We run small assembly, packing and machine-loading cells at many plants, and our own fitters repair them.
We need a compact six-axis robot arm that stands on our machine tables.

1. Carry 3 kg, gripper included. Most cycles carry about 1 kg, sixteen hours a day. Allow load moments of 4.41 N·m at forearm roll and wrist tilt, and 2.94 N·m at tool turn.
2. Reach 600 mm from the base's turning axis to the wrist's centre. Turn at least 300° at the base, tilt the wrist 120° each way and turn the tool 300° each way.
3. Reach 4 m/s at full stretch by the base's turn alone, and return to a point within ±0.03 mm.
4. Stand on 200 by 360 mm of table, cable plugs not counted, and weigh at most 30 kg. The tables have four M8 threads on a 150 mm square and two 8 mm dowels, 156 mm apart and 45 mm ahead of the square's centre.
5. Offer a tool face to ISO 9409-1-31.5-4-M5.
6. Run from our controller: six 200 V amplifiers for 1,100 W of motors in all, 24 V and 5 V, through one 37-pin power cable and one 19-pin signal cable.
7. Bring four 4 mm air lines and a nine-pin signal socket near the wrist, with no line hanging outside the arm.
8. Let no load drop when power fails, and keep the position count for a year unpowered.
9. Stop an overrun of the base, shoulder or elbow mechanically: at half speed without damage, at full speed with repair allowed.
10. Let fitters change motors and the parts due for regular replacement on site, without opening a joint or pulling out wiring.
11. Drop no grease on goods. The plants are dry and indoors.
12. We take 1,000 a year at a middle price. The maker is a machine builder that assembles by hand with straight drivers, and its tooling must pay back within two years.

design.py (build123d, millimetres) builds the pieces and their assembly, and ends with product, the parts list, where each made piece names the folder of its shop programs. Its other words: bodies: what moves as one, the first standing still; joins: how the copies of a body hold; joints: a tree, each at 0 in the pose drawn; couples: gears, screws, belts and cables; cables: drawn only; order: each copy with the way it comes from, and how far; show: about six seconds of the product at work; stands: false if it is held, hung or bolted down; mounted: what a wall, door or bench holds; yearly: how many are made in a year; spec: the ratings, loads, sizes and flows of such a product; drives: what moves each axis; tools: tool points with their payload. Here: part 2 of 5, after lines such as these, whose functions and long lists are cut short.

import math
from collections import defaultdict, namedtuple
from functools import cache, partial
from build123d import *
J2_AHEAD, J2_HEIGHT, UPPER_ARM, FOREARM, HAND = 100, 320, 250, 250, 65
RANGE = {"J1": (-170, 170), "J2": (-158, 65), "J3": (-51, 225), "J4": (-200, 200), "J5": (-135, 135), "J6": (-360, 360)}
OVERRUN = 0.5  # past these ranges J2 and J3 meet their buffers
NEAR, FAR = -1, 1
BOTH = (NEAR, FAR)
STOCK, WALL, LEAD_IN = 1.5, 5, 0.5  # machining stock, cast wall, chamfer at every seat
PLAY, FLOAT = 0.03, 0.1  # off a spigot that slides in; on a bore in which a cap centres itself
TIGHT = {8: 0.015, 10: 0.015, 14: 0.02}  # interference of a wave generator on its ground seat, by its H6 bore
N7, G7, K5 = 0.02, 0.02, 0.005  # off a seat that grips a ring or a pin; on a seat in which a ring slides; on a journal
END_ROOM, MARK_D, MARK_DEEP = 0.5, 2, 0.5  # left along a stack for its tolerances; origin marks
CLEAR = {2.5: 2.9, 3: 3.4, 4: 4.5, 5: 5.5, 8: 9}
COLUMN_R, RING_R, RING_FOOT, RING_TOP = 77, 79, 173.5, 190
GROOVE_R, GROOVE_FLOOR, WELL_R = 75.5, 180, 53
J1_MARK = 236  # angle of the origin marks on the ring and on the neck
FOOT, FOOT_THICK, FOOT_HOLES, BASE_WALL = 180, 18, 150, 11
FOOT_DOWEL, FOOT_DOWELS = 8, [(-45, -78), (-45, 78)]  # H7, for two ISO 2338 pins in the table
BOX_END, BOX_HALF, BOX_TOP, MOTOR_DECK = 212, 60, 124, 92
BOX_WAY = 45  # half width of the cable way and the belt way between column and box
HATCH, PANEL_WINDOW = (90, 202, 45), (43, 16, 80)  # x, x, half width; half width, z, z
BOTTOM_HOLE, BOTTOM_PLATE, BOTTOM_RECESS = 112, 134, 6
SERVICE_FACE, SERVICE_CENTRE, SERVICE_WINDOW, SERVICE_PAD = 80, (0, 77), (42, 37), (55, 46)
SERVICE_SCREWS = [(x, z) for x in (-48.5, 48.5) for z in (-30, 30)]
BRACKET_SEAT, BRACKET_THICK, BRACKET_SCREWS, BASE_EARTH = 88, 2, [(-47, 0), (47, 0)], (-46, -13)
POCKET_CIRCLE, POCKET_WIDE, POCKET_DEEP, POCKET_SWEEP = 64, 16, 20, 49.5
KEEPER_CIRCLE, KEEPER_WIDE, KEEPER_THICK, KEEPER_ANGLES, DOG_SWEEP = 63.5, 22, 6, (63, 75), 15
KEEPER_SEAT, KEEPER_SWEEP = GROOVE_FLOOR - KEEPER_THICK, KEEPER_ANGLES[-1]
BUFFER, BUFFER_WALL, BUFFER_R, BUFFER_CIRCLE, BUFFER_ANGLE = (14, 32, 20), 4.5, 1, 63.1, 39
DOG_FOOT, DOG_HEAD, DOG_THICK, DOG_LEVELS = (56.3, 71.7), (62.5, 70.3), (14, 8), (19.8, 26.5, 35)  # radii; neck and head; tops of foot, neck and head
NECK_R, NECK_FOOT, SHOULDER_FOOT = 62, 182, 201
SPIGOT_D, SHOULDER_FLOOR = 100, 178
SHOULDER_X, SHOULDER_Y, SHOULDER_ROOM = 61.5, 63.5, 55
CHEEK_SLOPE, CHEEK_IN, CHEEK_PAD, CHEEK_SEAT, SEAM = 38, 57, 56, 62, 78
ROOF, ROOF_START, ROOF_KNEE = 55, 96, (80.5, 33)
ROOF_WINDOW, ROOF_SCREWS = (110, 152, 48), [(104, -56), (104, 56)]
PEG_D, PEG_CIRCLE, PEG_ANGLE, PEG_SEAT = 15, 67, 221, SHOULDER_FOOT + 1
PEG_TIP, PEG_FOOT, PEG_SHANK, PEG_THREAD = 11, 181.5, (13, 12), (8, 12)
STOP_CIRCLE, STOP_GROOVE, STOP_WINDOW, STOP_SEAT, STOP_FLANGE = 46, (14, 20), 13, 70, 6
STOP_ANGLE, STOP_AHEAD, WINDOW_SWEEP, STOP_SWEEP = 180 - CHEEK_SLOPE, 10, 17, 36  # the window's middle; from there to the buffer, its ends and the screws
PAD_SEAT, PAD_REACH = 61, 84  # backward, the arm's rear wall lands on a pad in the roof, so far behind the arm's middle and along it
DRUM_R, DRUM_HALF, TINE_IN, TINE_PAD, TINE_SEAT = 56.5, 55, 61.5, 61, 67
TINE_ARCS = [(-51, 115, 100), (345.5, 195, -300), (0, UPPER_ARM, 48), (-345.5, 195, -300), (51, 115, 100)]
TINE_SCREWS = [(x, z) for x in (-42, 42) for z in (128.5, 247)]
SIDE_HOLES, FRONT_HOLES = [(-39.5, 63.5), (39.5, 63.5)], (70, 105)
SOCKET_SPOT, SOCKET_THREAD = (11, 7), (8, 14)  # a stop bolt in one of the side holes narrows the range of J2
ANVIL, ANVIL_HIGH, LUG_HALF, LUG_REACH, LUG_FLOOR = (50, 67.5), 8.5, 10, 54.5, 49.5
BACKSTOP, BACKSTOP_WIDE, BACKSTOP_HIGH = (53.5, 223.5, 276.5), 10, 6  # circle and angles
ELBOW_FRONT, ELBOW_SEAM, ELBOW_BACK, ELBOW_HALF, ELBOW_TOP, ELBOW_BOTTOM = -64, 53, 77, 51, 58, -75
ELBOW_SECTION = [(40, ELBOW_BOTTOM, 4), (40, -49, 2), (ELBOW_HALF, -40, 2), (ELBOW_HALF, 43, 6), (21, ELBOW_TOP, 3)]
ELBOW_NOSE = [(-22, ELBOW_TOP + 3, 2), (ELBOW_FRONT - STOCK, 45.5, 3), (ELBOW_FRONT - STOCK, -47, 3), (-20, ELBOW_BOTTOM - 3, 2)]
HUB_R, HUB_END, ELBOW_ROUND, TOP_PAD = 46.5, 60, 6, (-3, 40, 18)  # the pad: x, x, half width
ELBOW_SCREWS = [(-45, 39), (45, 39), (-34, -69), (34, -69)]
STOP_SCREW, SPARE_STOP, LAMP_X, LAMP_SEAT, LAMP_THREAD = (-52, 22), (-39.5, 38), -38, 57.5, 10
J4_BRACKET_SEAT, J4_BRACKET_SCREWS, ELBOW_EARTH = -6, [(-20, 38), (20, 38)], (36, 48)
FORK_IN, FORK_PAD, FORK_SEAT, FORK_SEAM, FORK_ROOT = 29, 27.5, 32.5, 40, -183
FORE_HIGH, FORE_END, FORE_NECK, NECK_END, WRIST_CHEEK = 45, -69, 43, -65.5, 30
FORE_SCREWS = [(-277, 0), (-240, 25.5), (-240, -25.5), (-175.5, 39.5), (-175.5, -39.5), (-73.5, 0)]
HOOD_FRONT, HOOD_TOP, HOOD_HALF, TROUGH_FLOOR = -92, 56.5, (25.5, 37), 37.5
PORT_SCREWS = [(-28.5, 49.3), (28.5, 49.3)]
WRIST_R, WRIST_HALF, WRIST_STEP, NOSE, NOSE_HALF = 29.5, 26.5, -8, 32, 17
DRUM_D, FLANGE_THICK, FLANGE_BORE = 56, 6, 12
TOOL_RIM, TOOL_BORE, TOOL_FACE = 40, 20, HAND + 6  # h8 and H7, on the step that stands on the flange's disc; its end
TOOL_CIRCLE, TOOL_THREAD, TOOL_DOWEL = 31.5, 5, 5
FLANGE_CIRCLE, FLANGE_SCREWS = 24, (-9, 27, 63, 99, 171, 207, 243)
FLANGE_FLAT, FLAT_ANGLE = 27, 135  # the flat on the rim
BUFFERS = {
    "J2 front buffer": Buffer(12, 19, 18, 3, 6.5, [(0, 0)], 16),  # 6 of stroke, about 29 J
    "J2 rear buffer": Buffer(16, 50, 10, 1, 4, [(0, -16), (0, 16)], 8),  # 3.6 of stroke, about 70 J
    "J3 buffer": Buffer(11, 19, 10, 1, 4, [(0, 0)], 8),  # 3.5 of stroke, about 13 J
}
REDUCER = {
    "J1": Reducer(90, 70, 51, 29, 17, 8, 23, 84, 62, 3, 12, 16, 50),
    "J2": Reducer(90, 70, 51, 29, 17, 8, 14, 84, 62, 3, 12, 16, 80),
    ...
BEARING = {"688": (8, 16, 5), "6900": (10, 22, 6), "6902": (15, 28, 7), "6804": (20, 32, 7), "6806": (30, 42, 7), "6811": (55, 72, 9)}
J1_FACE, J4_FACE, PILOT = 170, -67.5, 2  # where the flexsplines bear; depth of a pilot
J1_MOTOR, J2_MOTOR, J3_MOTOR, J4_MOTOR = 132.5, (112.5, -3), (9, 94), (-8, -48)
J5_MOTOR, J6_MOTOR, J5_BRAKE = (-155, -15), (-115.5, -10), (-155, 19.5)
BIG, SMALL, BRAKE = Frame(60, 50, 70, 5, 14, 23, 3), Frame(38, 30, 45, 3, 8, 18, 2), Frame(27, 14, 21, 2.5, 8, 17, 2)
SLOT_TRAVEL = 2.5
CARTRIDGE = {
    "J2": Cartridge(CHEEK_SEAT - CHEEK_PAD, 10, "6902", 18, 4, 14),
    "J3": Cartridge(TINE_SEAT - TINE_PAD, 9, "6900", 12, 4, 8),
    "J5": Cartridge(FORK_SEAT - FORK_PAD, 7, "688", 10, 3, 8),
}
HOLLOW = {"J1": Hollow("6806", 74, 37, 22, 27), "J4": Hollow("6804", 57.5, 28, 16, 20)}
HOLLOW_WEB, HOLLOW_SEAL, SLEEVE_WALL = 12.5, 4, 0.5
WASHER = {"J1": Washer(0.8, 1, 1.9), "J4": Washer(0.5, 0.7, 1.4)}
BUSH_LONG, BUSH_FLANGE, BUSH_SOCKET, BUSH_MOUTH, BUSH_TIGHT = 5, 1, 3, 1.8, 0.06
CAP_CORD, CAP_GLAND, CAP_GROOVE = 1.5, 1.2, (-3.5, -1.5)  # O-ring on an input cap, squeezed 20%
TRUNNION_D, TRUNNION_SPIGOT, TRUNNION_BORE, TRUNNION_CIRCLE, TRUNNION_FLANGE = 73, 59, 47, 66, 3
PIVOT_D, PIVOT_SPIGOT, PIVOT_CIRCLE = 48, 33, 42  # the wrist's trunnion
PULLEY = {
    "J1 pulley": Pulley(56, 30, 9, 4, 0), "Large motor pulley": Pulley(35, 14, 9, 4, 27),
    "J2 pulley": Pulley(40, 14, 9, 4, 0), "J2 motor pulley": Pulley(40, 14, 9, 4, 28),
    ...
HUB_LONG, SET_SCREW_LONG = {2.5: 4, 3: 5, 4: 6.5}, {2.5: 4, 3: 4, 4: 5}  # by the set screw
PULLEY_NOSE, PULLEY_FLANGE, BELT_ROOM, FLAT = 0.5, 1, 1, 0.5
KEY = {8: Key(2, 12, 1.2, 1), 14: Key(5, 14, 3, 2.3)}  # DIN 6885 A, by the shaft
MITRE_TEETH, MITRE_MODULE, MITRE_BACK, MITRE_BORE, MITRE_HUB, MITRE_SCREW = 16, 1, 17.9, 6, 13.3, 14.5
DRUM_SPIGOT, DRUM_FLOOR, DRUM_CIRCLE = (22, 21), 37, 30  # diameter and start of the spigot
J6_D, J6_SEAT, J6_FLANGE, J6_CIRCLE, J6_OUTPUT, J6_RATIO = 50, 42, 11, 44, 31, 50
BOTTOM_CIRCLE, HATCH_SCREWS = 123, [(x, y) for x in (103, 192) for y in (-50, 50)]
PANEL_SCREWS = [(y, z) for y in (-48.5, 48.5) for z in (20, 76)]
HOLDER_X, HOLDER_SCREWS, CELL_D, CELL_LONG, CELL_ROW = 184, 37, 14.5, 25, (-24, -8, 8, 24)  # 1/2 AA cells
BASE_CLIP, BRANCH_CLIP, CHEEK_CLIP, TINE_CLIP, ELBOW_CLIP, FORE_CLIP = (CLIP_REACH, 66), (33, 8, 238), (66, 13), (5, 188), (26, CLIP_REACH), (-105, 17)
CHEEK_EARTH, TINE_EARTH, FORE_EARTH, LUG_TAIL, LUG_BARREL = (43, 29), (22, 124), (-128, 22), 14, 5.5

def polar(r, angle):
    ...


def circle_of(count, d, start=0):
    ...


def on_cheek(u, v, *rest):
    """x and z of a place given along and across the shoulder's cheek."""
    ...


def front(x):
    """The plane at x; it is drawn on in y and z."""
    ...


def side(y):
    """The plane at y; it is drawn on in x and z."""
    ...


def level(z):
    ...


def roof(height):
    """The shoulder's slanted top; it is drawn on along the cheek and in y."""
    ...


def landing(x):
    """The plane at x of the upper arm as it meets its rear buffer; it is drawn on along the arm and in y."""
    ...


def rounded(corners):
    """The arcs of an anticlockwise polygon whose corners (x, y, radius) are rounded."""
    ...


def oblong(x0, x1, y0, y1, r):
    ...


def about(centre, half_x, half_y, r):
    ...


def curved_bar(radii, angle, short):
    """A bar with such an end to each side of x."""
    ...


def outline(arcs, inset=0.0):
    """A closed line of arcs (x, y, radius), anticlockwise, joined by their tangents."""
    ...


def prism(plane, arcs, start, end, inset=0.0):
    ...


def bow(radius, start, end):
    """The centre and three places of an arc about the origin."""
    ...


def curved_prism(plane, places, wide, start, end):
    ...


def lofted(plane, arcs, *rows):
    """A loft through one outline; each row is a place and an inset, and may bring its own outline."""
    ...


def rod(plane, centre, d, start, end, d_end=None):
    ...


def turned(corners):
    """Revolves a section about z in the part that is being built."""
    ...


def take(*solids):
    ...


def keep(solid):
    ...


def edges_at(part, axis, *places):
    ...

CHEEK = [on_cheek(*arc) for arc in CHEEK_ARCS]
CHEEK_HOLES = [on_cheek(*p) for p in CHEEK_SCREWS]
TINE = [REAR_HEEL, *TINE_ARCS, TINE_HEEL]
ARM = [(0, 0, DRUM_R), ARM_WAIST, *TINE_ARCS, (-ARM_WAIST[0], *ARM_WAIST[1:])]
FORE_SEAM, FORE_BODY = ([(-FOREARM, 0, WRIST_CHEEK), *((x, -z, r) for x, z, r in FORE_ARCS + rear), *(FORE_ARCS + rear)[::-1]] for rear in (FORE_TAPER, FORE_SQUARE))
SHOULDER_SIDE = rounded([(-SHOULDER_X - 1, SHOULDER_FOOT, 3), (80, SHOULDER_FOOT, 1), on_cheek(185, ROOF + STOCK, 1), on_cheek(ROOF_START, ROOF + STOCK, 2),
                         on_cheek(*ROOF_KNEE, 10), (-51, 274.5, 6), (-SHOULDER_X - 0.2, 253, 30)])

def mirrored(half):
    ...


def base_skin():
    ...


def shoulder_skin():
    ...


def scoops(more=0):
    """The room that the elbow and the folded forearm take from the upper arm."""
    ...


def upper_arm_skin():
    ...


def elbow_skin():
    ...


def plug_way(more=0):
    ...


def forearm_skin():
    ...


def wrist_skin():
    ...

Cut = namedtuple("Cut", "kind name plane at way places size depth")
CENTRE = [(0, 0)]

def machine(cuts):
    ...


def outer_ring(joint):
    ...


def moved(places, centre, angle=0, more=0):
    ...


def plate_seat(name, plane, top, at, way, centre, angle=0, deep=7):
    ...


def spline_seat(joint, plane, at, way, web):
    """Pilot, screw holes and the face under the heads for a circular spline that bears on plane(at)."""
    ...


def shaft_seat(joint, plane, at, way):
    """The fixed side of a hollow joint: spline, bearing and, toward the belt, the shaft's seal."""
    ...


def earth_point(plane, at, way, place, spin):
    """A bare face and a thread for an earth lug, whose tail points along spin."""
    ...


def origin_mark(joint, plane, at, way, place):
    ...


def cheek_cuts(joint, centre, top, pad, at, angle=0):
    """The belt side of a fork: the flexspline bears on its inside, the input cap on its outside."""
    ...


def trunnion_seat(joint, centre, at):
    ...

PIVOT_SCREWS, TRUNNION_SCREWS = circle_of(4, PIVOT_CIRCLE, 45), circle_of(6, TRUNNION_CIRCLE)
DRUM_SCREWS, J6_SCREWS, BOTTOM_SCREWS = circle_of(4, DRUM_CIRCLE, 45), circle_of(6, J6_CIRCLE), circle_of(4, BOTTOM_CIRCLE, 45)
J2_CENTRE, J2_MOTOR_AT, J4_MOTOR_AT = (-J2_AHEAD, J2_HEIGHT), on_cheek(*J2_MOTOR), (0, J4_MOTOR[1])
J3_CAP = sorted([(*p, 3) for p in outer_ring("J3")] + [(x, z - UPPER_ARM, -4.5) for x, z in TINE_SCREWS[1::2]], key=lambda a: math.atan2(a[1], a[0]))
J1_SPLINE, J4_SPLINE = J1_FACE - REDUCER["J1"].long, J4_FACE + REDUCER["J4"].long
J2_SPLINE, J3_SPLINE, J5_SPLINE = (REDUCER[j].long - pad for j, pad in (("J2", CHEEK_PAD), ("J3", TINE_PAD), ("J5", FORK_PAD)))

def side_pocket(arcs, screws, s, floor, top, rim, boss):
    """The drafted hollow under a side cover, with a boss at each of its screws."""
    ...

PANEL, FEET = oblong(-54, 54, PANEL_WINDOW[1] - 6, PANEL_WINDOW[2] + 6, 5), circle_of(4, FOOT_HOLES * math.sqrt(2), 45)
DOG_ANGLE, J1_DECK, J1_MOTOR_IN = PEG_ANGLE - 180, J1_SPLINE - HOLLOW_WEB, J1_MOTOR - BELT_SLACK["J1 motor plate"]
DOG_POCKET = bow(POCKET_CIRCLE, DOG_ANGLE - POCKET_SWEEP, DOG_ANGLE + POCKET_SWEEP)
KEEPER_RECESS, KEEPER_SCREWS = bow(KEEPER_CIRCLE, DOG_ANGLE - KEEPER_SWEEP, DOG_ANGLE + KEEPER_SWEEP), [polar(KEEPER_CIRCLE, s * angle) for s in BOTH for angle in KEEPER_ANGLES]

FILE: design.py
@cache
def base_room():
    inside = 2 * (COLUMN_R - BASE_WALL)
    with BuildPart() as room:
        turned([(0, -5), (BOTTOM_HOLE, -5), (BOTTOM_HOLE, FOOT_THICK), (inside, FOOT_THICK, 3), (inside, GROOVE_FLOOR - 9, 2), (2 * WELL_R + 12, GROOVE_FLOOR - 9, 2),
                (2 * WELL_R + 12, J1_SPLINE - WALL, 4), (84, J1_SPLINE - WALL), (74, J1_DECK - STOCK), (29, J1_DECK - STOCK), (29, J1_SPLINE + 3), (2 * WELL_R, J1_SPLINE + 3, 3),
                (2 * WELL_R, GROOVE_FLOOR + STOCK), (2 * GROOVE_R - 5, GROOVE_FLOOR + STOCK), (2 * GROOVE_R - 5, RING_TOP + 5), (0, RING_TOP + 5)])
        add(prism(front, oblong(7 - BOX_HALF, BOX_HALF - 7, 9, MOTOR_DECK - 7, 4), COLUMN_R + 2, BOX_END - 8))
        add(prism(front, oblong(-BOX_WAY, BOX_WAY, FOOT_THICK + 2, MOTOR_DECK - 9, 6), 40, COLUMN_R + 5))  # cable way
        add(prism(front, oblong(6 - BOX_HALF, BOX_HALF - 6, MOTOR_DECK + STOCK, BOX_TOP - 7, 3), HATCH[0] - 6, BOX_END - 8))
        add(prism(front, oblong(-BOX_WAY, BOX_WAY, MOTOR_DECK + 4, BOX_TOP - 8, 4), 40, HATCH[0]))  # belt way
        add(prism(level, oblong(J1_MOTOR_IN - 31.5, J1_MOTOR + 32.5, -31, 31, 8), MOTOR_DECK - 12, MOTOR_DECK + 6))
        add(prism(level, oblong(*HATCH[:2], -HATCH[2], HATCH[2], 6), BOX_TOP - 12, BOX_TOP + 6))
        add(prism(front, oblong(-PANEL_WINDOW[0], *PANEL_WINDOW, 6), BOX_END - 12, BOX_END + 1))
        add(prism(front, PANEL, BOX_END, BOX_END + 6, -1.5))
        add(prism(side, about(SERVICE_CENTRE, *SERVICE_WINDOW, 6), 40, SERVICE_FACE + 2))
        take(curved_prism(level, KEEPER_RECESS, POCKET_WIDE, KEEPER_SEAT - POCKET_DEEP - WALL, GROOVE_FLOOR))
        for angle, half in ((0, 7), (180, 19)):
            take(prism(level, moved(oblong(BRACKET_SCREWS[1][0] - 6, COLUMN_R, -half, half, 5), (0, 0), angle), BRACKET_SEAT - STOCK, BRACKET_SEAT + 7))
    return room.part


def base_blank():
    return base_skin()


def base_cuts():
    motor_seat, motor_holes = plate_seat("J1 motor plate", level, MOTOR_DECK + 3, MOTOR_DECK, 1, (J1_MOTOR, 0), deep=9)
    slid_in = [(x if x > J1_MOTOR else x + J1_MOTOR_IN - J1_MOTOR, y, r) for x, y, r in motor_seat.places]
    return [
        Cut("face", "foot", level, 0, -1, oblong(-FOOT / 2 - 3, BOX_END + 4, -FOOT / 2 - 1, FOOT / 2 + 1, 1), 0, 2 * STOCK),
        Cut("recess", "bottom plate", level, 0, -1, CENTRE, BOTTOM_PLATE + 1, BOTTOM_RECESS),
        Cut("tap", "bottom plate screws", level, BOTTOM_RECESS, -1, BOTTOM_SCREWS, 4, 13.5),
        Cut("drill", "mounting holes", level, -2, -1, FEET, CLEAR[8], FOOT_THICK + 5),
        Cut("ream", "locating holes", level, 0, -1, FOOT_DOWELS, FOOT_DOWEL, 10),
        Cut("face", "ring", level, RING_TOP, 1, about((0, 0), RING_R + 1, RING_R + 1, 1), 0, 2 * STOCK),
        Cut("recess", "stop groove", level, RING_TOP, 1, CENTRE, 2 * GROOVE_R, RING_TOP - GROOVE_FLOOR),
        *shaft_seat("J1", level, J1_SPLINE, 1),
        Cut("arc", "keeper seat", level, GROOVE_FLOOR, 1, KEEPER_RECESS, KEEPER_WIDE + 1, GROOVE_FLOOR - KEEPER_SEAT),
        Cut("arc", "stop pocket", level, KEEPER_SEAT, 1, DOG_POCKET, POCKET_WIDE, POCKET_DEEP),
        Cut("tap", "keeper screws", level, KEEPER_SEAT, 1, moved(KEEPER_SCREWS, (0, 0), DOG_ANGLE), 5, 12),
        Cut("slot", "J1 origin mark", level, RING_TOP, 1, [polar(r, J1_MARK) for r in (GROOVE_R - 2, RING_R + 2)], MARK_D, MARK_DEEP),
        Cut("spot", "bolt faces", level, FOOT_THICK + 2, 1, FEET, 20, 2 + STOCK),
        Cut("pocket", "battery cover face", level, BOX_TOP + 4, 1, oblong(HATCH[0] - 7, BOX_END + 12, -BOX_HALF - 10, BOX_HALF + 10, 9), 0, 4),
        Cut("tap", "battery cover screws", level, BOX_TOP, 1, HATCH_SCREWS, 4, 8.5),
        motor_seat._replace(places=slid_in), motor_holes,
        Cut("pocket", "battery holder seat", level, MOTOR_DECK + 3, 1, about((HOLDER_X, 0), 17, 44, 6), 0, 3),
        Cut("tap", "battery holder screws", level, MOTOR_DECK, 1, [(HOLDER_X, s * HOLDER_SCREWS) for s in BOTH], 3, 8.5),
        Cut("tap", "panel screws", front, BOX_END, 1, PANEL_SCREWS, 4, 10),
        Cut("tap", "service cover screws", side, SERVICE_FACE, FAR, moved(SERVICE_SCREWS, SERVICE_CENTRE), 4, 9),
        *(Cut("pocket", "harness bracket seat", level, BRACKET_SEAT - 3, -1, about((s * 45.5, 0), 8.5, half, 8.2), 0, 3) for s, half in ((1, 10), (-1, 21))),
        Cut("tap", "harness bracket and earth screws", level, BRACKET_SEAT, -1, [*BRACKET_SCREWS, BASE_EARTH], 4, 9.5),
    ]


def finished(blank, room, cuts):
    with BuildPart() as link:
        add(blank)
        take(room)
        machine(cuts)
    return link.part


def make_base():
    return finished(base_blank(), base_room(), base_cuts())


# ================================================================ shoulder
SHOULDER_WINDOWS = {NEAR: moved(about((0, 0), 32, 31, 8), J2_MOTOR_AT, -CHEEK_SLOPE), FAR: [on_cheek(104, 0, 30), on_cheek(134, -2, 25)]}
SIDE_THREAD, PEG_AT = (50, 214.5), polar(PEG_CIRCLE, PEG_ANGLE)
STOP_LAND, STOP_WAY = (moved(bow(STOP_CIRCLE, STOP_ANGLE - sweep, STOP_ANGLE + sweep), J2_CENTRE) for sweep in (STOP_SWEEP, WINDOW_SWEEP))
STOP_TIP, STOP_SCREWS = DRUM_HALF - STOP_GROOVE[1] + 1, [polar(STOP_CIRCLE, s * STOP_SWEEP) for s in BOTH]


@cache
def shoulder_blank():
    with BuildPart() as blank:
        add(shoulder_skin())
        add(rod(side, J2_CENTRE, REDUCER["J2"].d + 1, -CHEEK_IN - 1, STOCK - CHEEK_PAD))
        for s, d in ((NEAR, REDUCER["J2"].pilot + 2), (FAR, TRUNNION_SPIGOT)):
            take(side_pocket(CHEEK, CHEEK_HOLES, s, CHEEK_SEAT + STOCK, SEAM, 4.3, 11))
            take(rod(side, J2_CENTRE, d - 4, s * 52, s * 66, d - 3))
        boss = moved(curved_bar((STOP_CIRCLE - 6, STOP_CIRCLE + 9), STOP_SWEEP + 12, 0), J2_CENTRE, STOP_ANGLE)
        add(lofted(side, boss, (CHEEK_SEAT, -0.4), (STOP_SEAT + STOCK, 0)))
    return blank.part


@cache
def shoulder_room():
    with BuildPart() as room:
        add(prism(side, SHOULDER_SIDE, -SHOULDER_ROOM - 1, SHOULDER_ROOM + 1, WALL))
        keep(prism(level, about((0, 0), SHOULDER_X - WALL, SHOULDER_ROOM, 4), NECK_FOOT, J2_HEIGHT))
        top = J1_FACE + hollow_wall("J1")
        turned([(0, top), (48, top), (58, SHOULDER_FLOOR), (SPIGOT_D - 10, SHOULDER_FLOOR), (SPIGOT_D - 10, NECK_FOOT + 7), (107, NECK_FOOT + 7, 3), (107, 212), (0, 212)])
        take(rod(level, polar(PEG_CIRCLE + 2, PEG_ANGLE), 24, NECK_FOOT, PEG_SEAT + PEG_SHANK[1] + 2), rod(level, PEG_AT, 16, PEG_SEAT, PEG_SEAT + PEG_SHANK[1] + 14))
        take(*(rod(roof, p, 12, -14, 0) for p in ROOF_SCREWS))
        x, y, z = BRANCH_CLIP
        take(prism(side, rounded([(x - 5, z - 9, 2), (SHOULDER_X, z - 12, 1), (SHOULDER_X, z, 1), (x - 5, z, 1)]), y - 5, y + 5))
        beam = oblong(ROOF_KNEE[0] - 10, ROOF_WINDOW[0] - WALL, ROOF_KNEE[1] - 2, ROOF + WALL, 4)  # under the rear buffer
        take(prism(side, [on_cheek(*arc) for arc in beam], -SHOULDER_Y, SHOULDER_Y))
        add(prism(roof, oblong(*ROOF_WINDOW[:2], -ROOF_WINDOW[2], ROOF_WINDOW[2], 8), -8, 6))
        for s in BOTH:
            add(prism(side, SHOULDER_WINDOWS[s], s * (SHOULDER_ROOM - 2), s * (CHEEK_SEAT + 3)))
    return room.part


def bush_start(joint):
    """From a flexspline's face to the floor of the bearing seat in the moving link, where the sleeve's bush begins."""
    return BEARING[HOLLOW[joint].bearing][2] + WASHER[joint].gap


def hollow_wall(joint):
    return bush_start(joint) + BUSH_LONG - END_ROOM


def hollow_seat(joint, plane, at, way):
    """The moving side of a hollow joint: pilot, screws, bearing and bush; the flexspline bears on plane(at)."""
    r, h, floor = REDUCER[joint], HOLLOW[joint], bush_start(joint)
    return [Cut("seat", f"{joint} flexspline pilot", plane, at + way * PILOT, way, CENTRE, r.d, PILOT),
            Cut("seat", f"{joint} input bearing", plane, at, way, CENTRE, BEARING[h.bearing][1] + G7, floor),
            Cut("recess", "bush flange", plane, at - way * floor, way, CENTRE, h.bush + 4, BUSH_FLANGE),
            Cut("seat", "sleeve bush", plane, at - way * (floor + BUSH_FLANGE), way, CENTRE, h.bush, BUSH_LONG - END_ROOM),
            Cut("tap", f"{joint} flexspline screws", plane, at, way, outer_ring(joint), r.screw, 9.5)]


def shoulder_cuts():
    rim = oblong(-J2_AHEAD - 60, 45, 195, J2_HEIGHT + 60, 1)
    clip, pad = on_cheek(*CHEEK_CLIP), BUFFERS["J2 rear buffer"]
    return [
        *(Cut("face", "cover rim", side, s * SEAM, s, rim, 0, STOCK) for s in BOTH),
        *(Cut("tap", "cover screws", side, s * SEAM, s, CHEEK_HOLES, 4, 9.5) for s in BOTH),
        *cheek_cuts("J2", J2_CENTRE, SEAM, CHEEK_PAD, CHEEK_SEAT),
        *plate_seat("J2 motor plate", side, -SEAM, -CHEEK_SEAT, NEAR, J2_MOTOR_AT, -CHEEK_SLOPE, 8.5),
        Cut("tap", "accessory thread", side, -SHOULDER_Y, NEAR, [SIDE_THREAD], 4, 5),
        *trunnion_seat("J2", J2_CENTRE, CHEEK_SEAT),
        Cut("pocket", "harness clip seat", side, CHEEK_SEAT + 3, FAR, moved(about((0, -8), 8, 16, 6), clip, -CHEEK_SLOPE), 0, 3),
        Cut("tap", "harness clip screw", side, CHEEK_SEAT, FAR, [clip], 3, 7),
        Cut("tap", "branch clip screw", level, BRANCH_CLIP[2], 1, [BRANCH_CLIP[:2]], 3, 6),
        *earth_point(side, CHEEK_SEAT, FAR, on_cheek(*CHEEK_EARTH), -CHEEK_SLOPE),
        Cut("arc", "stop seat", side, SEAM, FAR, STOP_LAND, STOP_GROOVE[0], SEAM - STOP_SEAT),
        Cut("arc", "stop window", side, STOP_SEAT, FAR, STOP_WAY, STOP_WINDOW, STOP_SEAT - CHEEK_IN + 1),
        Cut("tap", "stop screws", side, STOP_SEAT, FAR, STOP_LAND[1::2], 5, STOP_SEAT - CHEEK_IN + 2),
        Cut("pocket", "rear buffer seat", landing, PAD_SEAT - pad.thick, -1, about((PAD_REACH, 0), pad.wide / 2 + 3, pad.long / 2 + 3, 5.2), 0, pad.thick),
        Cut("tap", "rear buffer screws", landing, PAD_SEAT, -1, moved(pad.screws, (PAD_REACH, 0)), 3, 7),
        Cut("face", "spigot", level, J1_FACE - PILOT, -1, about((0, 0), 52, 52, 1), 0, 2.5),
        *hollow_seat("J1", level, J1_FACE, -1),
        Cut("spot", "stop peg seat", level, NECK_FOOT - 1, -1, [PEG_AT], PEG_D + 1, PEG_SEAT - NECK_FOOT + 1),
        Cut("ream", "stop peg shank", level, PEG_SEAT, -1, [PEG_AT], PEG_SHANK[0], PEG_SHANK[1] + END_ROOM),
        Cut("tap", "stop peg", level, PEG_SEAT + PEG_SHANK[1], -1, [PEG_AT], PEG_THREAD[0], 17),
        Cut("spot", "origin mark on the rib", level, SHOULDER_FOOT - 3, -1, [(-SHOULDER_X - 4.5, 0)], 4, 10),
        Cut("spot", "origin mark on the neck", level, NECK_FOOT - 1, -1, [polar(NECK_R + 1, J1_MARK)], 5, 17),
        Cut("face", "roof", roof, 0, 1, oblong(ROOF_START - 8, 170, -SHOULDER_Y - 1, SHOULDER_Y + 1, 1), 0, 2 * STOCK),
        Cut("tap", "top cover screws", roof, 0, 1, ROOF_SCREWS, 4, 8.5),
        Cut("spot", "J2 origin mark", front, -J2_AHEAD - 59, -1, [(CHEEK_IN + 3.5, J2_HEIGHT)], 4, 3.5),
    ]


def make_shoulder():
    return finished(shoulder_blank(), shoulder_room(), shoulder_cuts())


# ================================================================ upper arm
ARM_WINDOWS = {NEAR: about(J3_MOTOR, 20, 21, 5), FAR: oblong(-38, 30, 71, 112, 19)}
ANVIL_ANGLE, ANVIL_SWEEP = -sum(RANGE["J3"]) / 2, 180 - (RANGE["J3"][1] - RANGE["J3"][0]) / 2 - OVERRUN  # the anvil's middle; from there to the elbow's lug at each stop
ANVIL_SHORT = LUG_HALF + BUFFERS["J3 buffer"].thick


def anvil_outline():
    """Its ends lie square to the elbow's two buffers as they arrive, and are cast with stock."""
    return moved(curved_bar(ANVIL, ANVIL_SWEEP, ANVIL_SHORT - STOCK), (0, 0), ANVIL_ANGLE)


def anvil_end(s, height):
    """The plane so high over a milled end of the anvil; it is drawn on from the middle of the buffer's reach, and in y."""
    x, z = polar(s, ANVIL_ANGLE + s * ANVIL_SWEEP)
    return Plane((s * x * LUG_REACH, 0, UPPER_ARM + s * z * LUG_REACH), x_dir=(x, 0, z), z_dir=(-z, 0, x)).offset(height - ANVIL_SHORT)


@cache
def upper_arm_blank():
    r = REDUCER["J2"]
    with BuildPart() as blank:
        add(upper_arm_skin())
        add(rod(side, (0, UPPER_ARM), REDUCER["J3"].d + 1, -TINE_IN - 1, STOCK - TINE_PAD))
        add(curved_prism(side, moved(bow(*BACKSTOP), (0, UPPER_ARM)), BACKSTOP_WIDE, -TINE_IN - 1, BACKSTOP_HIGH - TINE_IN))
        add(prism(side, moved(anvil_outline(), (0, UPPER_ARM)), TINE_IN - ANVIL_HIGH, TINE_IN + 1))
        take(rod(side, (0, 0), r.d + 4, J2_SPLINE - 3, -DRUM_HALF - 1, r.d + 6))
        for s, d in ((NEAR, REDUCER["J3"].pilot + 2), (FAR, TRUNNION_SPIGOT)):
            take(side_pocket(TINE, TINE_SCREWS, s, TINE_SEAT + STOCK, SEAM, 4.3, 8.5) - rod(side, (-43, FRONT_HOLES[1]), 11, s * 60, s * 83, 9.5))
            take(rod(side, (0, UPPER_ARM), d - 4, s * 57, s * 71, d - 3))
    return blank.part


@cache
def upper_arm_room():
    with BuildPart() as room:
        add(prism(side, ARM, WALL - DRUM_HALF, DRUM_HALF - WALL, WALL - 0.5))
        add(prism(side, oblong(-43.5, 43.5, 66, 160, 32), -TINE_IN - 1, TINE_IN + 1))
        split(bisect_by=level(150), keep=Keep.BOTTOM)
        take(*scoops(WALL), rod(side, (0, 0), 110, -60, J2_SPLINE + 7.5), rod(side, (0, 0), 2 * DRUM_R + 2, DRUM_HALF - STOP_GROOVE[1] - WALL, 60))
        take(prism(side, about((43, PAD_REACH), 11, 5, 4), -TINE_SEAT, TINE_SEAT))  # rib where the arm lands on its rear buffer
        take(*(rod(side, p, 18, SOCKET_SPOT[1] + SOCKET_THREAD[1] + 7 - DRUM_HALF, -DRUM_HALF) for p in SIDE_HOLES))
        add(rod(side, (0, 0), 65, 30, DRUM_HALF + 2))
        for s in BOTH:
            add(prism(side, ARM_WINDOWS[s], s * (TINE_IN - 4), s * (TINE_SEAT + 3)))
    return room.part


def support_seat(end, through):
    _, outside, wide = BEARING["6811"]
    return [Cut("seat", "support bearing", side, end, FAR, CENTRE, outside - N7, wide), Cut("recess", "screw way", side, end - wide, FAR, CENTRE, outside - 3.4, through)]

def upper_arm_cuts():
    j3, (wide, deep) = (0, UPPER_ARM), STOP_GROOVE
    start, end = STOP_ANGLE - STOP_AHEAD + RANGE["J2"][0] - OVERRUN, STOP_ANGLE + WINDOW_SWEEP + RANGE["J2"][1] + 5
    groove_end = moved(about((STOP_CIRCLE, 0), wide / 2 - FLOAT, BUFFERS["J2 front buffer"].thick / 2, 4.2), (0, 0), start)
    face, *rest = cheek_cuts("J3", j3, SEAM, TINE_PAD, TINE_SEAT)
    return [
        *(Cut("face", "cover rim", side, s * SEAM, s, oblong(-52, 52, 58, 301, 1), 0, STOCK) for s in BOTH),
        *(Cut("tap", "cover screws", side, s * SEAM, s, TINE_SCREWS, 4, 9.5) for s in BOTH),
        face._replace(kind="pocket", places=moved(J3_CAP, j3, more=0.5)), *rest,
        *plate_seat("Cross motor plate", side, -TINE_SEAT - 3, -TINE_SEAT, NEAR, J3_MOTOR),
        Cut("spot", "range stop sockets", side, -DRUM_HALF, NEAR, SIDE_HOLES, *SOCKET_SPOT),
        Cut("tap", "range stop threads", side, SOCKET_SPOT[1] - DRUM_HALF, NEAR, SIDE_HOLES, *SOCKET_THREAD),
        Cut("arc", "stop groove", side, DRUM_HALF, FAR, bow(STOP_CIRCLE, start + 2, end), wide, deep),
        Cut("pocket", "end of the stop groove", side, DRUM_HALF, FAR, groove_end, 0, deep),
        *(Cut("pocket", "anvil end", partial(anvil_end, s), 2 * STOCK, 1, oblong(-19, 19, TINE_PAD - 20, TINE_PAD, 8.2), 0, 2 * STOCK) for s in BOTH),
        *support_seat(DRUM_HALF, deep - 3),
        *spline_seat("J2", side, J2_SPLINE, NEAR, 6),
        *trunnion_seat("J3", j3, TINE_SEAT),
        Cut("pocket", "harness clip seat", side, TINE_SEAT + 3, FAR, moved(about((-8, 0), 16, 8, 6), TINE_CLIP), 0, 3),
        Cut("tap", "harness clip screw", side, TINE_SEAT, FAR, [TINE_CLIP], 3, 7),
        *earth_point(side, TINE_SEAT, FAR, TINE_EARTH, 90),
        origin_mark("J3", level, UPPER_ARM + TINE_ARCS[2][2], 1, (0, TINE_IN + 3)),
        Cut("tap", "accessory threads", front, -50, -1, [(s * FRONT_HOLES[0], FRONT_HOLES[1]) for s in BOTH], 5, 7),
        Cut("spot", "J2 origin mark", side, DRUM_HALF, FAR, [(-DRUM_R - 0.5, 0)], 4, 3.5),
        Cut("pocket", "gate stub", level, -12, -1, oblong(DRUM_R + 1, DRUM_R + 45, -45, 45, 11), 0, 24),
    ]


def make_upper_arm():
    return finished(upper_arm_blank(), upper_arm_room(), upper_arm_cuts())


# ================================================================ elbow
J3_BUFFER_AT = (-LUG_REACH, LUG_FLOOR + BUFFERS["J3 buffer"].wide / 2)


@cache
def elbow_blank():
    r = REDUCER["J3"]
    with BuildPart() as blank:
        add(elbow_skin())
        lug = oblong(ELBOW_FRONT - 1, 6 - HUB_R, -LUG_HALF - STOCK, LUG_HALF + STOCK, 2)
        add(lofted(side, lug, (ELBOW_HALF - 9, -0.5), (HUB_END + STOCK - 0.3, 0)))
        take(rod(side, (0, 0), r.d + 3, r.ring - TINE_PAD + 2, -HUB_END - 2, r.d + 4.4), rod(side, (0, 0), r.pilot + 4, J3_SPLINE - 3, -50, r.pilot + 5))
    return blank.part


@cache
def elbow_room():
    r = REDUCER["J4"]
    with BuildPart() as room:
        add(prism(front, mirrored(ELBOW_SECTION), J4_SPLINE + 10.5, ELBOW_SEAM + 6, WALL - 0.5))
        add(prism(front, oblong(-17, 17, 42, 54, 3), LAMP_X - 7, 0))
        keep(prism(side, rounded([*ELBOW_NOSE, (90, ELBOW_BOTTOM - 3, 1), (90, ELBOW_TOP + 3, 1)]), -60, 60, WALL - 1))
        take(rod(side, (0, 0), 2 * HUB_R, -60, -38), rod(side, (0, 0), 73, -38, J3_SPLINE + 7.5, 68))
        ledge = J4_MOTOR[0] - SMALL.plate
        for s in BOTH:
            take(prism(front, about((s * 36, J4_MOTOR[1]), 15, 9, 3), ledge - 6, ledge + STOCK))
        take(rod(front, (0, 0), r.inner + 6, J4_SPLINE, J4_SPLINE + HOLLOW_WEB + STOCK))
        for y, z in J4_BRACKET_SCREWS:
            take(prism(front, oblong(y - 5, y + 5, z - 5, ELBOW_TOP, 4), J4_BRACKET_SEAT - 8, J4_BRACKET_SEAT + STOCK))
        take(prism(front, oblong(-5, 5, ELBOW_EARTH[1] - 5, ELBOW_TOP + 4, 4), ELBOW_EARTH[0] - 6, ELBOW_EARTH[0] + STOCK))
        for y, z in ELBOW_SCREWS:
            take(rod(front, (y, z), 11, ELBOW_SEAM - 16, ELBOW_SEAM + 8))
        take(rod(level, (LAMP_X, 0), 2 * LAMP_THREAD, LAMP_SEAT - LAMP_THREAD, ELBOW_TOP))
        add(rod(side, (0, 0), 65, 35, HUB_END + 4))
        add(rod(front, (0, 0), r.d + 4, ELBOW_FRONT - 5, J4_SPLINE - 3))
        add(rod(front, (0, 0), 19, ELBOW_FRONT, 0))
    return room.part


def elbow_cuts():
    ledge, pad = J4_MOTOR[0] - SMALL.plate, BUFFERS["J3 buffer"]
    motor_seat, motor_holes = plate_seat("Cross motor plate", front, ledge + 3, ledge, 1, J4_MOTOR_AT)
    return [
        *(Cut("face", "hub", side, s * HUB_END, s, oblong(ELBOW_FRONT - 2, HUB_R + 2, -HUB_R - 2, HUB_R + 2, 1), 0, STOCK) for s in BOTH),
        *(Cut("pocket", "buffer seat", side, HUB_END, FAR, about((-LUG_REACH - 2, s * (LUG_HALF + 7)), pad.long / 2 + 5.5, 7, 3.2), 0, HUB_END - LUG_FLOOR) for s in BOTH),
        *(Cut("tap", "buffer screw", level, s * LUG_HALF, s, [J3_BUFFER_AT], 3, 7) for s in BOTH),
        *support_seat(HUB_END, 6),
        *spline_seat("J3", side, J3_SPLINE, NEAR, 6),
        Cut("spot", "stop screw faces", side, -ELBOW_HALF - 3, NEAR, [STOP_SCREW, SPARE_STOP], 15, 1.5),
        Cut("tap", "stop screws", side, -ELBOW_HALF - STOCK, NEAR, [STOP_SCREW, SPARE_STOP], 8, 12),
        Cut("face", "cover rim", front, ELBOW_SEAM, 1, oblong(-ELBOW_HALF - 1, ELBOW_HALF + 1, ELBOW_BOTTOM - 2, ELBOW_TOP + 2, 1), 0, 2 * STOCK),
        Cut("tap", "cover screws", front, ELBOW_SEAM, 1, ELBOW_SCREWS, 4, 9.5),
        motor_seat._replace(places=about((0, J4_MOTOR[1] - 1.5), 33, 13, 7)), motor_holes,
        Cut("face", "front", front, ELBOW_FRONT, -1, about((0, 0), HUB_END + 2, ELBOW_HALF, 1), 0, 2 * STOCK),
        *shaft_seat("J4", front, J4_SPLINE, -1),
        Cut("spot", "sleeve bracket seats", front, J4_BRACKET_SEAT + 3, 1, J4_BRACKET_SCREWS, 13, 3),
        Cut("tap", "sleeve bracket screws", front, J4_BRACKET_SEAT, 1, J4_BRACKET_SCREWS, 3, 9),
        *earth_point(front, ELBOW_EARTH[0], 1, (0, ELBOW_EARTH[1]), -90),
        origin_mark("J3", level, HUB_R, 1, (0, HUB_END - 3)),
        origin_mark("J4", front, ELBOW_FRONT, -1, (0, -FORE_HIGH - 1)),
        Cut("spot", "lamp face", level, LAMP_SEAT + 3, 1, [(LAMP_X, 0)], 16, 3),
        Cut("tap", "lamp", level, LAMP_SEAT, 1, [(LAMP_X, 0)], LAMP_THREAD, LAMP_THREAD + 1.5),
        Cut("pocket", "gate stub", level, ELBOW_BOTTOM - 5, -1, about((0, 0), 12, 10, 7), 0, 4.5),
    ]


def make_elbow():
    return finished(elbow_blank(), elbow_room(), elbow_cuts())


# ================================================================ forearm
# Each motor goes in from its belt's side; its sockets, and the brake's, are reached through a window on the other side.
FORE_WINDOWS = [(NEAR, about(J5_MOTOR, 21, 20, 5)), (NEAR, moved([(0, z, BRAKE.square / 2 + 1) for z in (-15, SLOT_TRAVEL / 2)], J5_BRAKE)), (FAR, oblong(-172, -138, 5, 33, 8)),
                (FAR, about(J6_MOTOR, 21, 20, 5)), (NEAR, oblong(-124, -90, 3, 30, 8))]


@cache
def forearm_blank():
    with BuildPart() as blank:
        add(forearm_skin())
        for s, d in ((NEAR, REDUCER["J5"].pilot + 2), (FAR, PIVOT_SPIGOT)):
            add(rod(side, (-FOREARM, 0), REDUCER["J5"].d + 1, s * (FORK_IN + 1), s * (FORK_PAD - STOCK)))
            take(side_pocket(FORE_SEAM, FORE_SCREWS, s, FORK_SEAT + STOCK, FORK_SEAM, 3.3, 7))
            take(rod(side, (-FOREARM, 0), d - 4, s * 24, s * 36, d - 3))
    return blank.part


@cache
def forearm_room():
    back = J4_FACE - hollow_wall("J4")
    with BuildPart() as room:
        corners = [(FORK_ROOT + 4.5, -34, 3), (-169, -41, 3), (back, -41, 3), (back, 33.5, 2), (-126, 33.5, 3), (-146, 41, 3), (-169, 41, 3), (FORK_ROOT + 4.5, 34, 3)]
        add(prism(side, rounded(corners), 1 - FORK_IN, FORK_IN - 1))
        take(plug_way(WALL - 1), rod(side, FORE_CLIP, 10, clip_axis("Forearm clip") - STOCK, FORK_IN, 12))
        hood = mirrored([(HOOD_HALF[1] - 1.5, 35, 1), (HOOD_HALF[1] - 1.5, 47, 4), (HOOD_HALF[0], HOOD_TOP, 6)])
        add(prism(front, hood, HOOD_FRONT - 3, back - 1, 3.2) & prism(side, rounded([(-99, 30, 1), (-78, 30, 1), (-78, 48, 1), (-87, 56, 1), (-99, 56, 1)]), -40, 40))
        take(*(rod(front, p, 5.6, HOOD_FRONT - 4, back + 1) for p in PORT_SCREWS))
        add(prism(level, oblong(HOOD_FRONT + 1, back - 0.5, -26.5, 26.5, 2), 28, 42))
        for s, window in FORE_WINDOWS:
            add(prism(side, window, s * (FORK_IN - 3), s * (FORK_SEAT + 3)))
    return room.part


def forearm_cuts():
    j5, top, clip = (-FOREARM, 0), FORK_SEAM, clip_axis("Forearm clip")
    return [
        *(Cut("face", "cover rim", side, s * top, s, oblong(-FOREARM - 32, FORE_END + 2, -FORE_HIGH - 2, FORE_HIGH + 2, 1), 0, STOCK) for s in BOTH),
        *(Cut("tap", "cover screws", side, s * top, s, FORE_SCREWS, 3, 6.5) for s in BOTH),
        *cheek_cuts("J5", j5, top, FORK_PAD, FORK_SEAT),
        *plate_seat("Wrist motor plate", side, -top, -FORK_SEAT, NEAR, J5_MOTOR),
        *plate_seat("Brake plate", side, -top, -FORK_SEAT, NEAR, J5_BRAKE),
        Cut("recess", "J5 trunnion face", side, top, FAR, [j5], PIVOT_D + 1, top - FORK_SEAT),
        Cut("seat", "J5 trunnion bore", side, FORK_SEAT, FAR, [j5], PIVOT_SPIGOT, 7),
        Cut("tap", "J5 trunnion screws", side, FORK_SEAT, FAR, moved(PIVOT_SCREWS, j5), 2.5, 6),
        Cut("back", "J5 trunnion pad", side, FORK_PAD, FAR, [j5], (PIVOT_D + 3, PIVOT_SPIGOT), 2),
        *plate_seat("Wrist motor plate", side, top, FORK_SEAT, FAR, J6_MOTOR),
        Cut("spot", "harness clip seat", side, clip - 3, NEAR, [FORE_CLIP], 12, 3),
        Cut("tap", "harness clip screw", side, clip, NEAR, [FORE_CLIP], 3, 7),
        *earth_point(side, FORK_SEAT, FAR, FORE_EARTH, 180),
        Cut("face", "neck", front, NECK_END, 1, about((0, 0), FORE_NECK + 1, FORE_NECK + 1, 1), 0, 2 * STOCK),
        *hollow_seat("J4", front, J4_FACE, 1),
        Cut("tap", "port plate screws", front, HOOD_FRONT, -1, PORT_SCREWS, 2.5, 7.5),
        origin_mark("J4", front, NECK_END, 1, (0, -FORE_NECK))._replace(kind="spot", depth=3),
        origin_mark("J5", level, WRIST_CHEEK, 1, (-FOREARM, FORK_IN + 2.5)),
    ]


def make_forearm():
    return finished(forearm_blank(), forearm_room(), forearm_cuts())


# ================================================================ wrist housing
@cache
def wrist_blank():
    with BuildPart() as blank:
        add(wrist_skin())
        take(rod(side, (0, 0), 46, J5_SPLINE - 3.5, -WRIST_HALF - 2, 47))
    return blank.part


def wrist_room():
    return rod(side, (0, 0), 33, J5_SPLINE + 5, WRIST_HALF + 2, 35)


def wrist_cuts():
    outside, wide = BEARING["6806"][1:]
    _, pilot, screws, heads = spline_seat("J5", side, J5_SPLINE, NEAR, 3.5)
    return [
        *(Cut("face", "end", side, s * WRIST_HALF, s, about((0, 0), WRIST_R + 2, WRIST_R + 2, 1), 0, STOCK) for s in BOTH),
        Cut("recess", "reducer room", side, -WRIST_HALF, NEAR, CENTRE, REDUCER["J5"].d + 2, WRIST_HALF + pilot.at),
        pilot, screws,
        Cut("seat", "support bearing", side, WRIST_HALF, FAR, CENTRE, outside - N7, wide),
        Cut("recess", "gear room", side, WRIST_HALF - wide, FAR, CENTRE, heads.size, WRIST_HALF - wide - heads.at + heads.depth),
        Cut("face", "nose", front, -NOSE, -1, about((0, 0), NOSE_HALF + 2, NOSE_HALF + 2, 1), 0, STOCK),
        Cut("seat", "drum spigot", front, -NOSE, -1, CENTRE, DRUM_SPIGOT[0], 18),
        Cut("tap", "drum screws", front, -NOSE, -1, DRUM_SCREWS, 3, 8),
        Cut("slot", "notch in the step", level, WRIST_R + 1, 1, [(0, WRIST_STEP + 4), (0, WRIST_STEP - 2)], MARK_D, 2),
        Cut("drill", "dimple on the nose", level, NOSE_HALF + 1, 1, [(5.5 - NOSE, 0)], MARK_D, 2),
        origin_mark("J5", level, WRIST_R, 1, (0, WRIST_HALF - 2.5)),
    ]


def make_wrist_housing():
    return finished(wrist_blank(), wrist_room(), wrist_cuts())


# ================================================================ turned pieces
# A section runs up the outside and back down the inside: (diameter, z) or (diameter, z, chamfer).
def from_bar(section, cuts=()):
    with BuildPart() as piece:
        turned(section)
        machine(cuts)
    return piece.part


def wave_span(joint):
    r = REDUCER[joint]
    return r.long - r.wave - 1.5, r.long - 1.5


def cap_levels(joint):
    """The inner end of an input cap, and the two faces of its inner bearing."""
    c, end = CARTRIDGE[joint], wave_span(joint)[0] - 0.5
    return end, end - c.seal_wide, end - c.seal_wide - BEARING[c.bearing][2]


def cap_groove(joint):
    return round(REDUCER[joint].pilot + 2 + FLOAT - 2 * CAP_GLAND, 1)


def cap_section(joint):
    r, c = REDUCER[joint], CARTRIDGE[joint]
    (_, bore, wide), (end, _, inner) = BEARING[c.bearing], cap_levels(joint)
    boss, spigot, top = bore + 6, r.pilot + 2 - PLAY, -c.proud
    rim = r.d + (joint == "J3")  # stock for its milled rim
    seal_groove = [(spigot, CAP_GROOVE[0]), *((cap_groove(joint), z) for z in CAP_GROOVE), (spigot, CAP_GROOVE[1])]
    return [(rim, top, 0.3), (rim, -c.wall), (spigot, -c.wall), *seal_groove, (spigot, PILOT, LEAD_IN), (boss, PILOT), (boss, end, LEAD_IN),
            (bore + G7, end, LEAD_IN), (bore + G7, inner), (bore - 3, inner), (bore - 3, wide - c.proud), (bore + G7, wide - c.proud), (bore + G7, -c.proud, LEAD_IN)]


def cap_cuts(joint):
    c = CARTRIDGE[joint]
    cuts = [Cut("drill", "flexspline screws", level, -c.proud, -1, outer_ring(joint), CLEAR[REDUCER[joint].screw], c.proud - c.wall + 0.5)]
    return cuts + [Cut("contour", "notched rim", level, -c.proud - 0.5, -1, [(x, -z, r) for x, z, r in J3_CAP[::-1]], 0, c.proud - c.wall + 1)] * (joint == "J3")


def make_j2_input_cap():
    return from_bar(cap_section("J2"), cap_cuts("J2"))


def make_j3_input_cap():
    return from_bar(cap_section("J3"), cap_cuts("J3"))


def make_j5_input_cap():
    return from_bar(cap_section("J5"), cap_cuts("J5"))


INPUT_PULLEY = {joint: f"{joint} pulley" for joint in REDUCER} | {"J6": "J5 pulley"}
MOTOR_PULLEY = {"J1": "Large motor pulley", "J2": "J2 motor pulley", "J3": "J3 motor pulley", "J4": "Elbow pulley", "J5": "Twin pulley", "J6": "Wrist pulley"}
KEYED = ("Large motor pulley", "J2 motor pulley", "J2 pulley", "J3 motor pulley", "J3 pulley")


def pulley_levels(name):
    """From a pulley's flanged end: where its teeth start and end, its set screws, its other end."""
    p = PULLEY[name]
    hub = HUB_LONG[p.screw]
    start = PULLEY_FLANGE if p.hub else PULLEY_NOSE + hub
    end = start + p.belt + BELT_ROOM
    return (start, end, end + hub / 2, end + hub) if p.hub else (start, end, start - hub / 2, end)


def pulley_long(name):
    return pulley_levels(name)[3]


def belt_middle(name):
    return sum(pulley_levels(name)[:2]) / 2


def flat_cut(d, start, end, plane=front, way=1):
    """The flat that a set screw bears on."""
    return [Cut("pocket", "flat for the set screw", plane, way * (d / 2 + 1), way, oblong(-9, 9, start, end, 2.2), 0, 1 + FLAT)]


def two_flats(d, start, end, way):
    return flat_cut(d, start, end) + flat_cut(d, start, end, side, way)


def key_ends(d, start):
    k = KEY[d]
    return [(0, start + k.wide / 2), (0, start + k.long - k.wide / 2)]


def key_start(joint):
    c = CARTRIDGE[joint]
    return -c.proud - 1.5 - KEY[c.end].long


def shaft_section(joint):
    """The seal's land is the largest diameter, so that nothing is pressed over it."""
    c, r, (wave, head) = CARTRIDGE[joint], REDUCER[joint], wave_span(joint)
    journal, shoulder, wave_seat = BEARING[c.bearing][0] + K5, cap_levels(joint)[1], r.bore + TIGHT[r.bore]
    tip, end = -c.proud - pulley_long(INPUT_PULLEY[joint]), c.end - PLAY
    return [(0, tip), (end, tip, LEAD_IN), (end, 0.2 - c.proud), (journal, 1 - c.proud), (journal, shoulder), (c.seal, shoulder, 0.3),
            (c.seal, wave, LEAD_IN), (wave_seat, wave), (wave_seat, head, LEAD_IN), (0, head)]


def shaft_cuts(joint):
    c = CARTRIDGE[joint]
    span = (c.end, -c.proud - pulley_long(INPUT_PULLEY[joint]) - 1, -c.proud - 1)
    keyway = Cut("slot", "keyway", front, c.end / 2 + 0.2, 1, key_ends(c.end, key_start(joint)), KEY[c.end].wide, KEY[c.end].in_shaft + 0.2)
    return ([keyway] if INPUT_PULLEY[joint] in KEYED else flat_cut(*span)) + flat_cut(*span, side, -1)


def make_j2_input_shaft():
    return from_bar(shaft_section("J2"), shaft_cuts("J2"))


def make_j3_input_shaft():
    return from_bar(shaft_section("J3"), shaft_cuts("J3"))


def make_j5_input_shaft():
    return from_bar(shaft_section("J5"), shaft_cuts("J5"))


BRACKET_FACE = {"J1": J1_FACE - BRACKET_SEAT, "J4": J4_BRACKET_SEAT - J4_FACE}


def sleeve_span(joint):
    """The sleeve stands in the bracket's bush, and has end room in the moving link's."""
    return END_ROOM - bush_start(joint) - BUSH_SOCKET, BRACKET_FACE[joint] - BUSH_FLANGE + BUSH_SOCKET


def cable_sleeve(joint):  # keeps the harness off the spinning shaft
    (start, end), r = sleeve_span(joint), HOLLOW[joint].sleeve / 2
    with BuildPart() as sleeve:
        with BuildSketch(level(start)):
            Circle(r)
            Circle(r - SLEEVE_WALL, mode=Mode.SUBTRACT)
        extrude(amount=end - start)
    return sleeve.part


def make_j1_cable_sleeve():
    return cable_sleeve("J1")


def make_j4_cable_sleeve():
    return cable_sleeve("J4")


def bush_section(joint):
    """It carries one end of the sleeve and covers its edge."""
    h = HOLLOW[joint]
    outside, socket, bore = h.bush + BUSH_TIGHT, h.sleeve + FLOAT, h.sleeve - 2 * SLEEVE_WALL - FLOAT
    return [(h.bush + 3, 0), (h.bush + 3, BUSH_FLANGE), (outside, BUSH_FLANGE), (outside, BUSH_LONG, 0.3), (bore, BUSH_LONG), (bore, BUSH_SOCKET), (socket, BUSH_SOCKET), (socket, 0, LEAD_IN)]


def sleeve_bush(joint):
    with BuildPart() as bush:
        turned(bush_section(joint))
        fillet(min(edges_at(bush, Axis.Z, BUSH_LONG), key=lambda edge: edge.length), BUSH_MOUTH)
    return bush.part


@cache
def make_j1_sleeve_bush():
    return sleeve_bush("J1")


@cache
def make_j4_sleeve_bush():
    return sleeve_bush("J4")


def trunnion_section():
    (d, _, wide), spigot, reach = BEARING["6811"], TRUNNION_SPIGOT - PLAY, CHEEK_SEAT - DRUM_HALF
    return [(d - 0.01, -reach - wide, LEAD_IN), (d - 0.01, END_ROOM - reach), (spigot, END_ROOM - reach, LEAD_IN), (spigot, 0), (TRUNNION_D, 0), (TRUNNION_D, TRUNNION_FLANGE, LEAD_IN),
            (TRUNNION_BORE, TRUNNION_FLANGE, 2), (TRUNNION_BORE, -reach - wide, 1.5)]


def trunnion_cuts():
    return [Cut("drill", "screws", level, TRUNNION_FLANGE, 1, TRUNNION_SCREWS, CLEAR[3], TRUNNION_FLANGE + 0.5)]


@cache
def make_trunnion():
    return from_bar(trunnion_section(), trunnion_cuts())


PIVOT_IN, PIVOT_OUT, PIVOT_TOP = WRIST_HALF - BEARING["6806"][2], FORK_PAD + CARTRIDGE["J5"].proud, FORK_SEAT + TRUNNION_FLANGE


def twin_seats(name, top, bottom):
    """A bore with a bearing seat at each end and a shoulder between them."""
    _, bore, wide = BEARING[name]
    return [(bore + G7, top, LEAD_IN), (bore + G7, top - wide), (bore - 3, top - wide), (bore - 3, bottom + wide), (bore + G7, bottom + wide), (bore + G7, bottom, LEAD_IN)]


def pivot_section():
    d, bore, spigot = BEARING["6806"][0] - 0.01, BEARING["688"][1], PIVOT_SPIGOT - PLAY
    shoulder, recess = WRIST_HALF + END_ROOM, bore + 8
    return [(d, PIVOT_IN, LEAD_IN), (d, shoulder), (spigot, shoulder, LEAD_IN), (spigot, FORK_SEAT), (PIVOT_D, FORK_SEAT), (PIVOT_D, PIVOT_TOP, 0.3), (recess, PIVOT_TOP),
            (recess, PIVOT_OUT), *twin_seats("688", PIVOT_OUT, PIVOT_IN)]


def pivot_cuts():
    return [Cut("drill", "screws", level, PIVOT_TOP, 1, PIVOT_SCREWS, CLEAR[2.5], PIVOT_TOP - FORK_SEAT + 0.5)]


def make_wrist_trunnion():
    return from_bar(pivot_section(), pivot_cuts())


def gear_seat(collar_end):
    return [(0, 6), (MITRE_BORE - PLAY, 6, LEAD_IN), (MITRE_BORE - PLAY, MITRE_BACK), (10, MITRE_BACK, 0.3), (10, collar_end), (BEARING["688"][0] + K5, collar_end)]


def gear_seat_cuts():
    return flat_cut(MITRE_BORE, MITRE_SCREW - 2.8, MITRE_SCREW + 2.8)


def cross_shaft_section():
    d, end = BEARING["688"][0], PIVOT_OUT + pulley_long(INPUT_PULLEY["J6"])
    return [*gear_seat(PIVOT_IN), (d + K5, PIVOT_OUT - 1), (d - PLAY, PIVOT_OUT - 0.2), (d - PLAY, end, LEAD_IN), (0, end)]


def cross_shaft_cuts():
    return gear_seat_cuts() + two_flats(BEARING["688"][0], PIVOT_OUT + 1, PIVOT_OUT + pulley_long(INPUT_PULLEY["J6"]) + 1, 1)


def make_j6_cross_shaft():
    return from_bar(cross_shaft_section(), cross_shaft_cuts())


def j6_shaft_section():
    d, end = BEARING["688"][0], J6_SEAT + 5.5
    return [*gear_seat(DRUM_SPIGOT[1]), (d + K5, end, LEAD_IN), (0, end)]


def make_j6_input_shaft():
    return from_bar(j6_shaft_section(), gear_seat_cuts())


def drum_section():
    (spigot, start), end = DRUM_SPIGOT, HAND - FLANGE_THICK - 0.5
    return [(spigot - PLAY, start, LEAD_IN), (spigot - PLAY, NOSE), (DRUM_D, NOSE, 1), (DRUM_D, end, 0.3), (J6_D, end, LEAD_IN), (J6_D, J6_SEAT), (DRUM_CIRCLE + 7, J6_SEAT),
            (DRUM_CIRCLE + 7, DRUM_FLOOR), *twin_seats("688", DRUM_FLOOR, start)]


def drum_cuts():
    return [Cut("drill", "screws to the wrist", level, DRUM_FLOOR, 1, DRUM_SCREWS, CLEAR[3], DRUM_FLOOR - NOSE + 0.5), Cut("tap", "reducer screws", level, J6_SEAT, 1, J6_SCREWS, 2.5, 6.5),
            origin_mark("J6", front, DRUM_D / 2, 1, (0, HAND - 1.5 * FLANGE_THICK))]


def make_j6_drum():
    return from_bar(drum_section(), drum_cuts())


FLANGE_HOLES = [polar(FLANGE_CIRCLE / 2, -angle) for angle in FLANGE_SCREWS]
FLANGE_SUNK = 2.7


def flange_section():
    return [(DRUM_D, HAND - FLANGE_THICK, 0.3), (DRUM_D, HAND, LEAD_IN), (TOOL_RIM, HAND), (TOOL_RIM, TOOL_FACE, LEAD_IN),
            (TOOL_BORE, TOOL_FACE, LEAD_IN), (TOOL_BORE, HAND), (FLANGE_BORE, HAND), (FLANGE_BORE, HAND - FLANGE_THICK, LEAD_IN)]


def flange_cuts():
    return [Cut("spot", "counterbores", level, TOOL_FACE, 1, FLANGE_HOLES, 4.8, TOOL_FACE - HAND + FLANGE_SUNK), Cut("drill", "screws to the reducer", level, HAND - FLANGE_SUNK, 1, FLANGE_HOLES, CLEAR[2.5], 4),
            Cut("tap", "tool threads", level, TOOL_FACE, 1, circle_of(4, TOOL_CIRCLE, 45), TOOL_THREAD, TOOL_FACE - HAND + FLANGE_THICK + 1.7),
            Cut("ream", "tool dowel", level, TOOL_FACE, 1, [(0, TOOL_CIRCLE / 2)], TOOL_DOWEL, TOOL_FACE - HAND + FLANGE_THICK + 1),
            Cut("face", "flat on the rim", lambda r: Plane(Rot(0, 0, FLAT_ANGLE) * front(r).location), FLANGE_FLAT, 1, about((0, HAND - FLANGE_THICK / 2), 9, 4, 1), 0, 1),
            origin_mark("J6", front, DRUM_D / 2, 1, (0, HAND - FLANGE_THICK / 2))]


def make_tool_flange():
    return from_bar(flange_section(), flange_cuts())


def peg_section():
    """Its shank takes the blow in a reamed hole; the thread only keeps it there."""
    (shank, deep), (thread, long), foot, step = PEG_SHANK, PEG_THREAD, PEG_FOOT - PEG_SEAT, RING_TOP - 0.5 - PEG_SEAT
    return [(0, foot), (PEG_TIP, foot, LEAD_IN), (PEG_TIP, step), (PEG_D, step, LEAD_IN), (PEG_D, 0), (shank - PLAY, 0), (shank - PLAY, deep, LEAD_IN),
            (thread - 2, deep), (thread - 2, deep + 3), (thread, deep + 3), (thread, deep + long, 1), (0, deep + long)]


def peg_cuts():
    return [Cut("slot", "driver slot", level, peg_section()[0][1], -1, [(-10, 0), (10, 0)], 2, 2)]


def make_stop_peg():
    return from_bar(peg_section(), peg_cuts())


def dog_outlines():
    """The foot, whose ends lie on the buffers, the neck in the keeper's slot, and the head that the peg strikes."""
    return curved_bar(DOG_FOOT, BUFFER_ANGLE, BUFFER[1] / 2 - 0.2), *(oblong(*DOG_HEAD, -thick / 2, thick / 2, 1) for thick in DOG_THICK)


def make_stop_dog():
    with BuildPart() as dog:
        for arcs, high in zip(dog_outlines(), DOG_LEVELS):
            extrude(Face(outline(arcs)), high, dir=(0, 0, 1))
    return dog.part


@cache
def make_stop_buffer():
    """Hollow, so that it has room to swell as it is squeezed."""
    wide, long, high = BUFFER
    with BuildPart() as buffer:
        Box(wide, long, high)
        fillet(buffer.edges().filter_by(Axis.Y), BUFFER_R)
        Box(wide - 2 * BUFFER_WALL, long, high - 2 * BUFFER_WALL, mode=Mode.SUBTRACT)
    return buffer.part
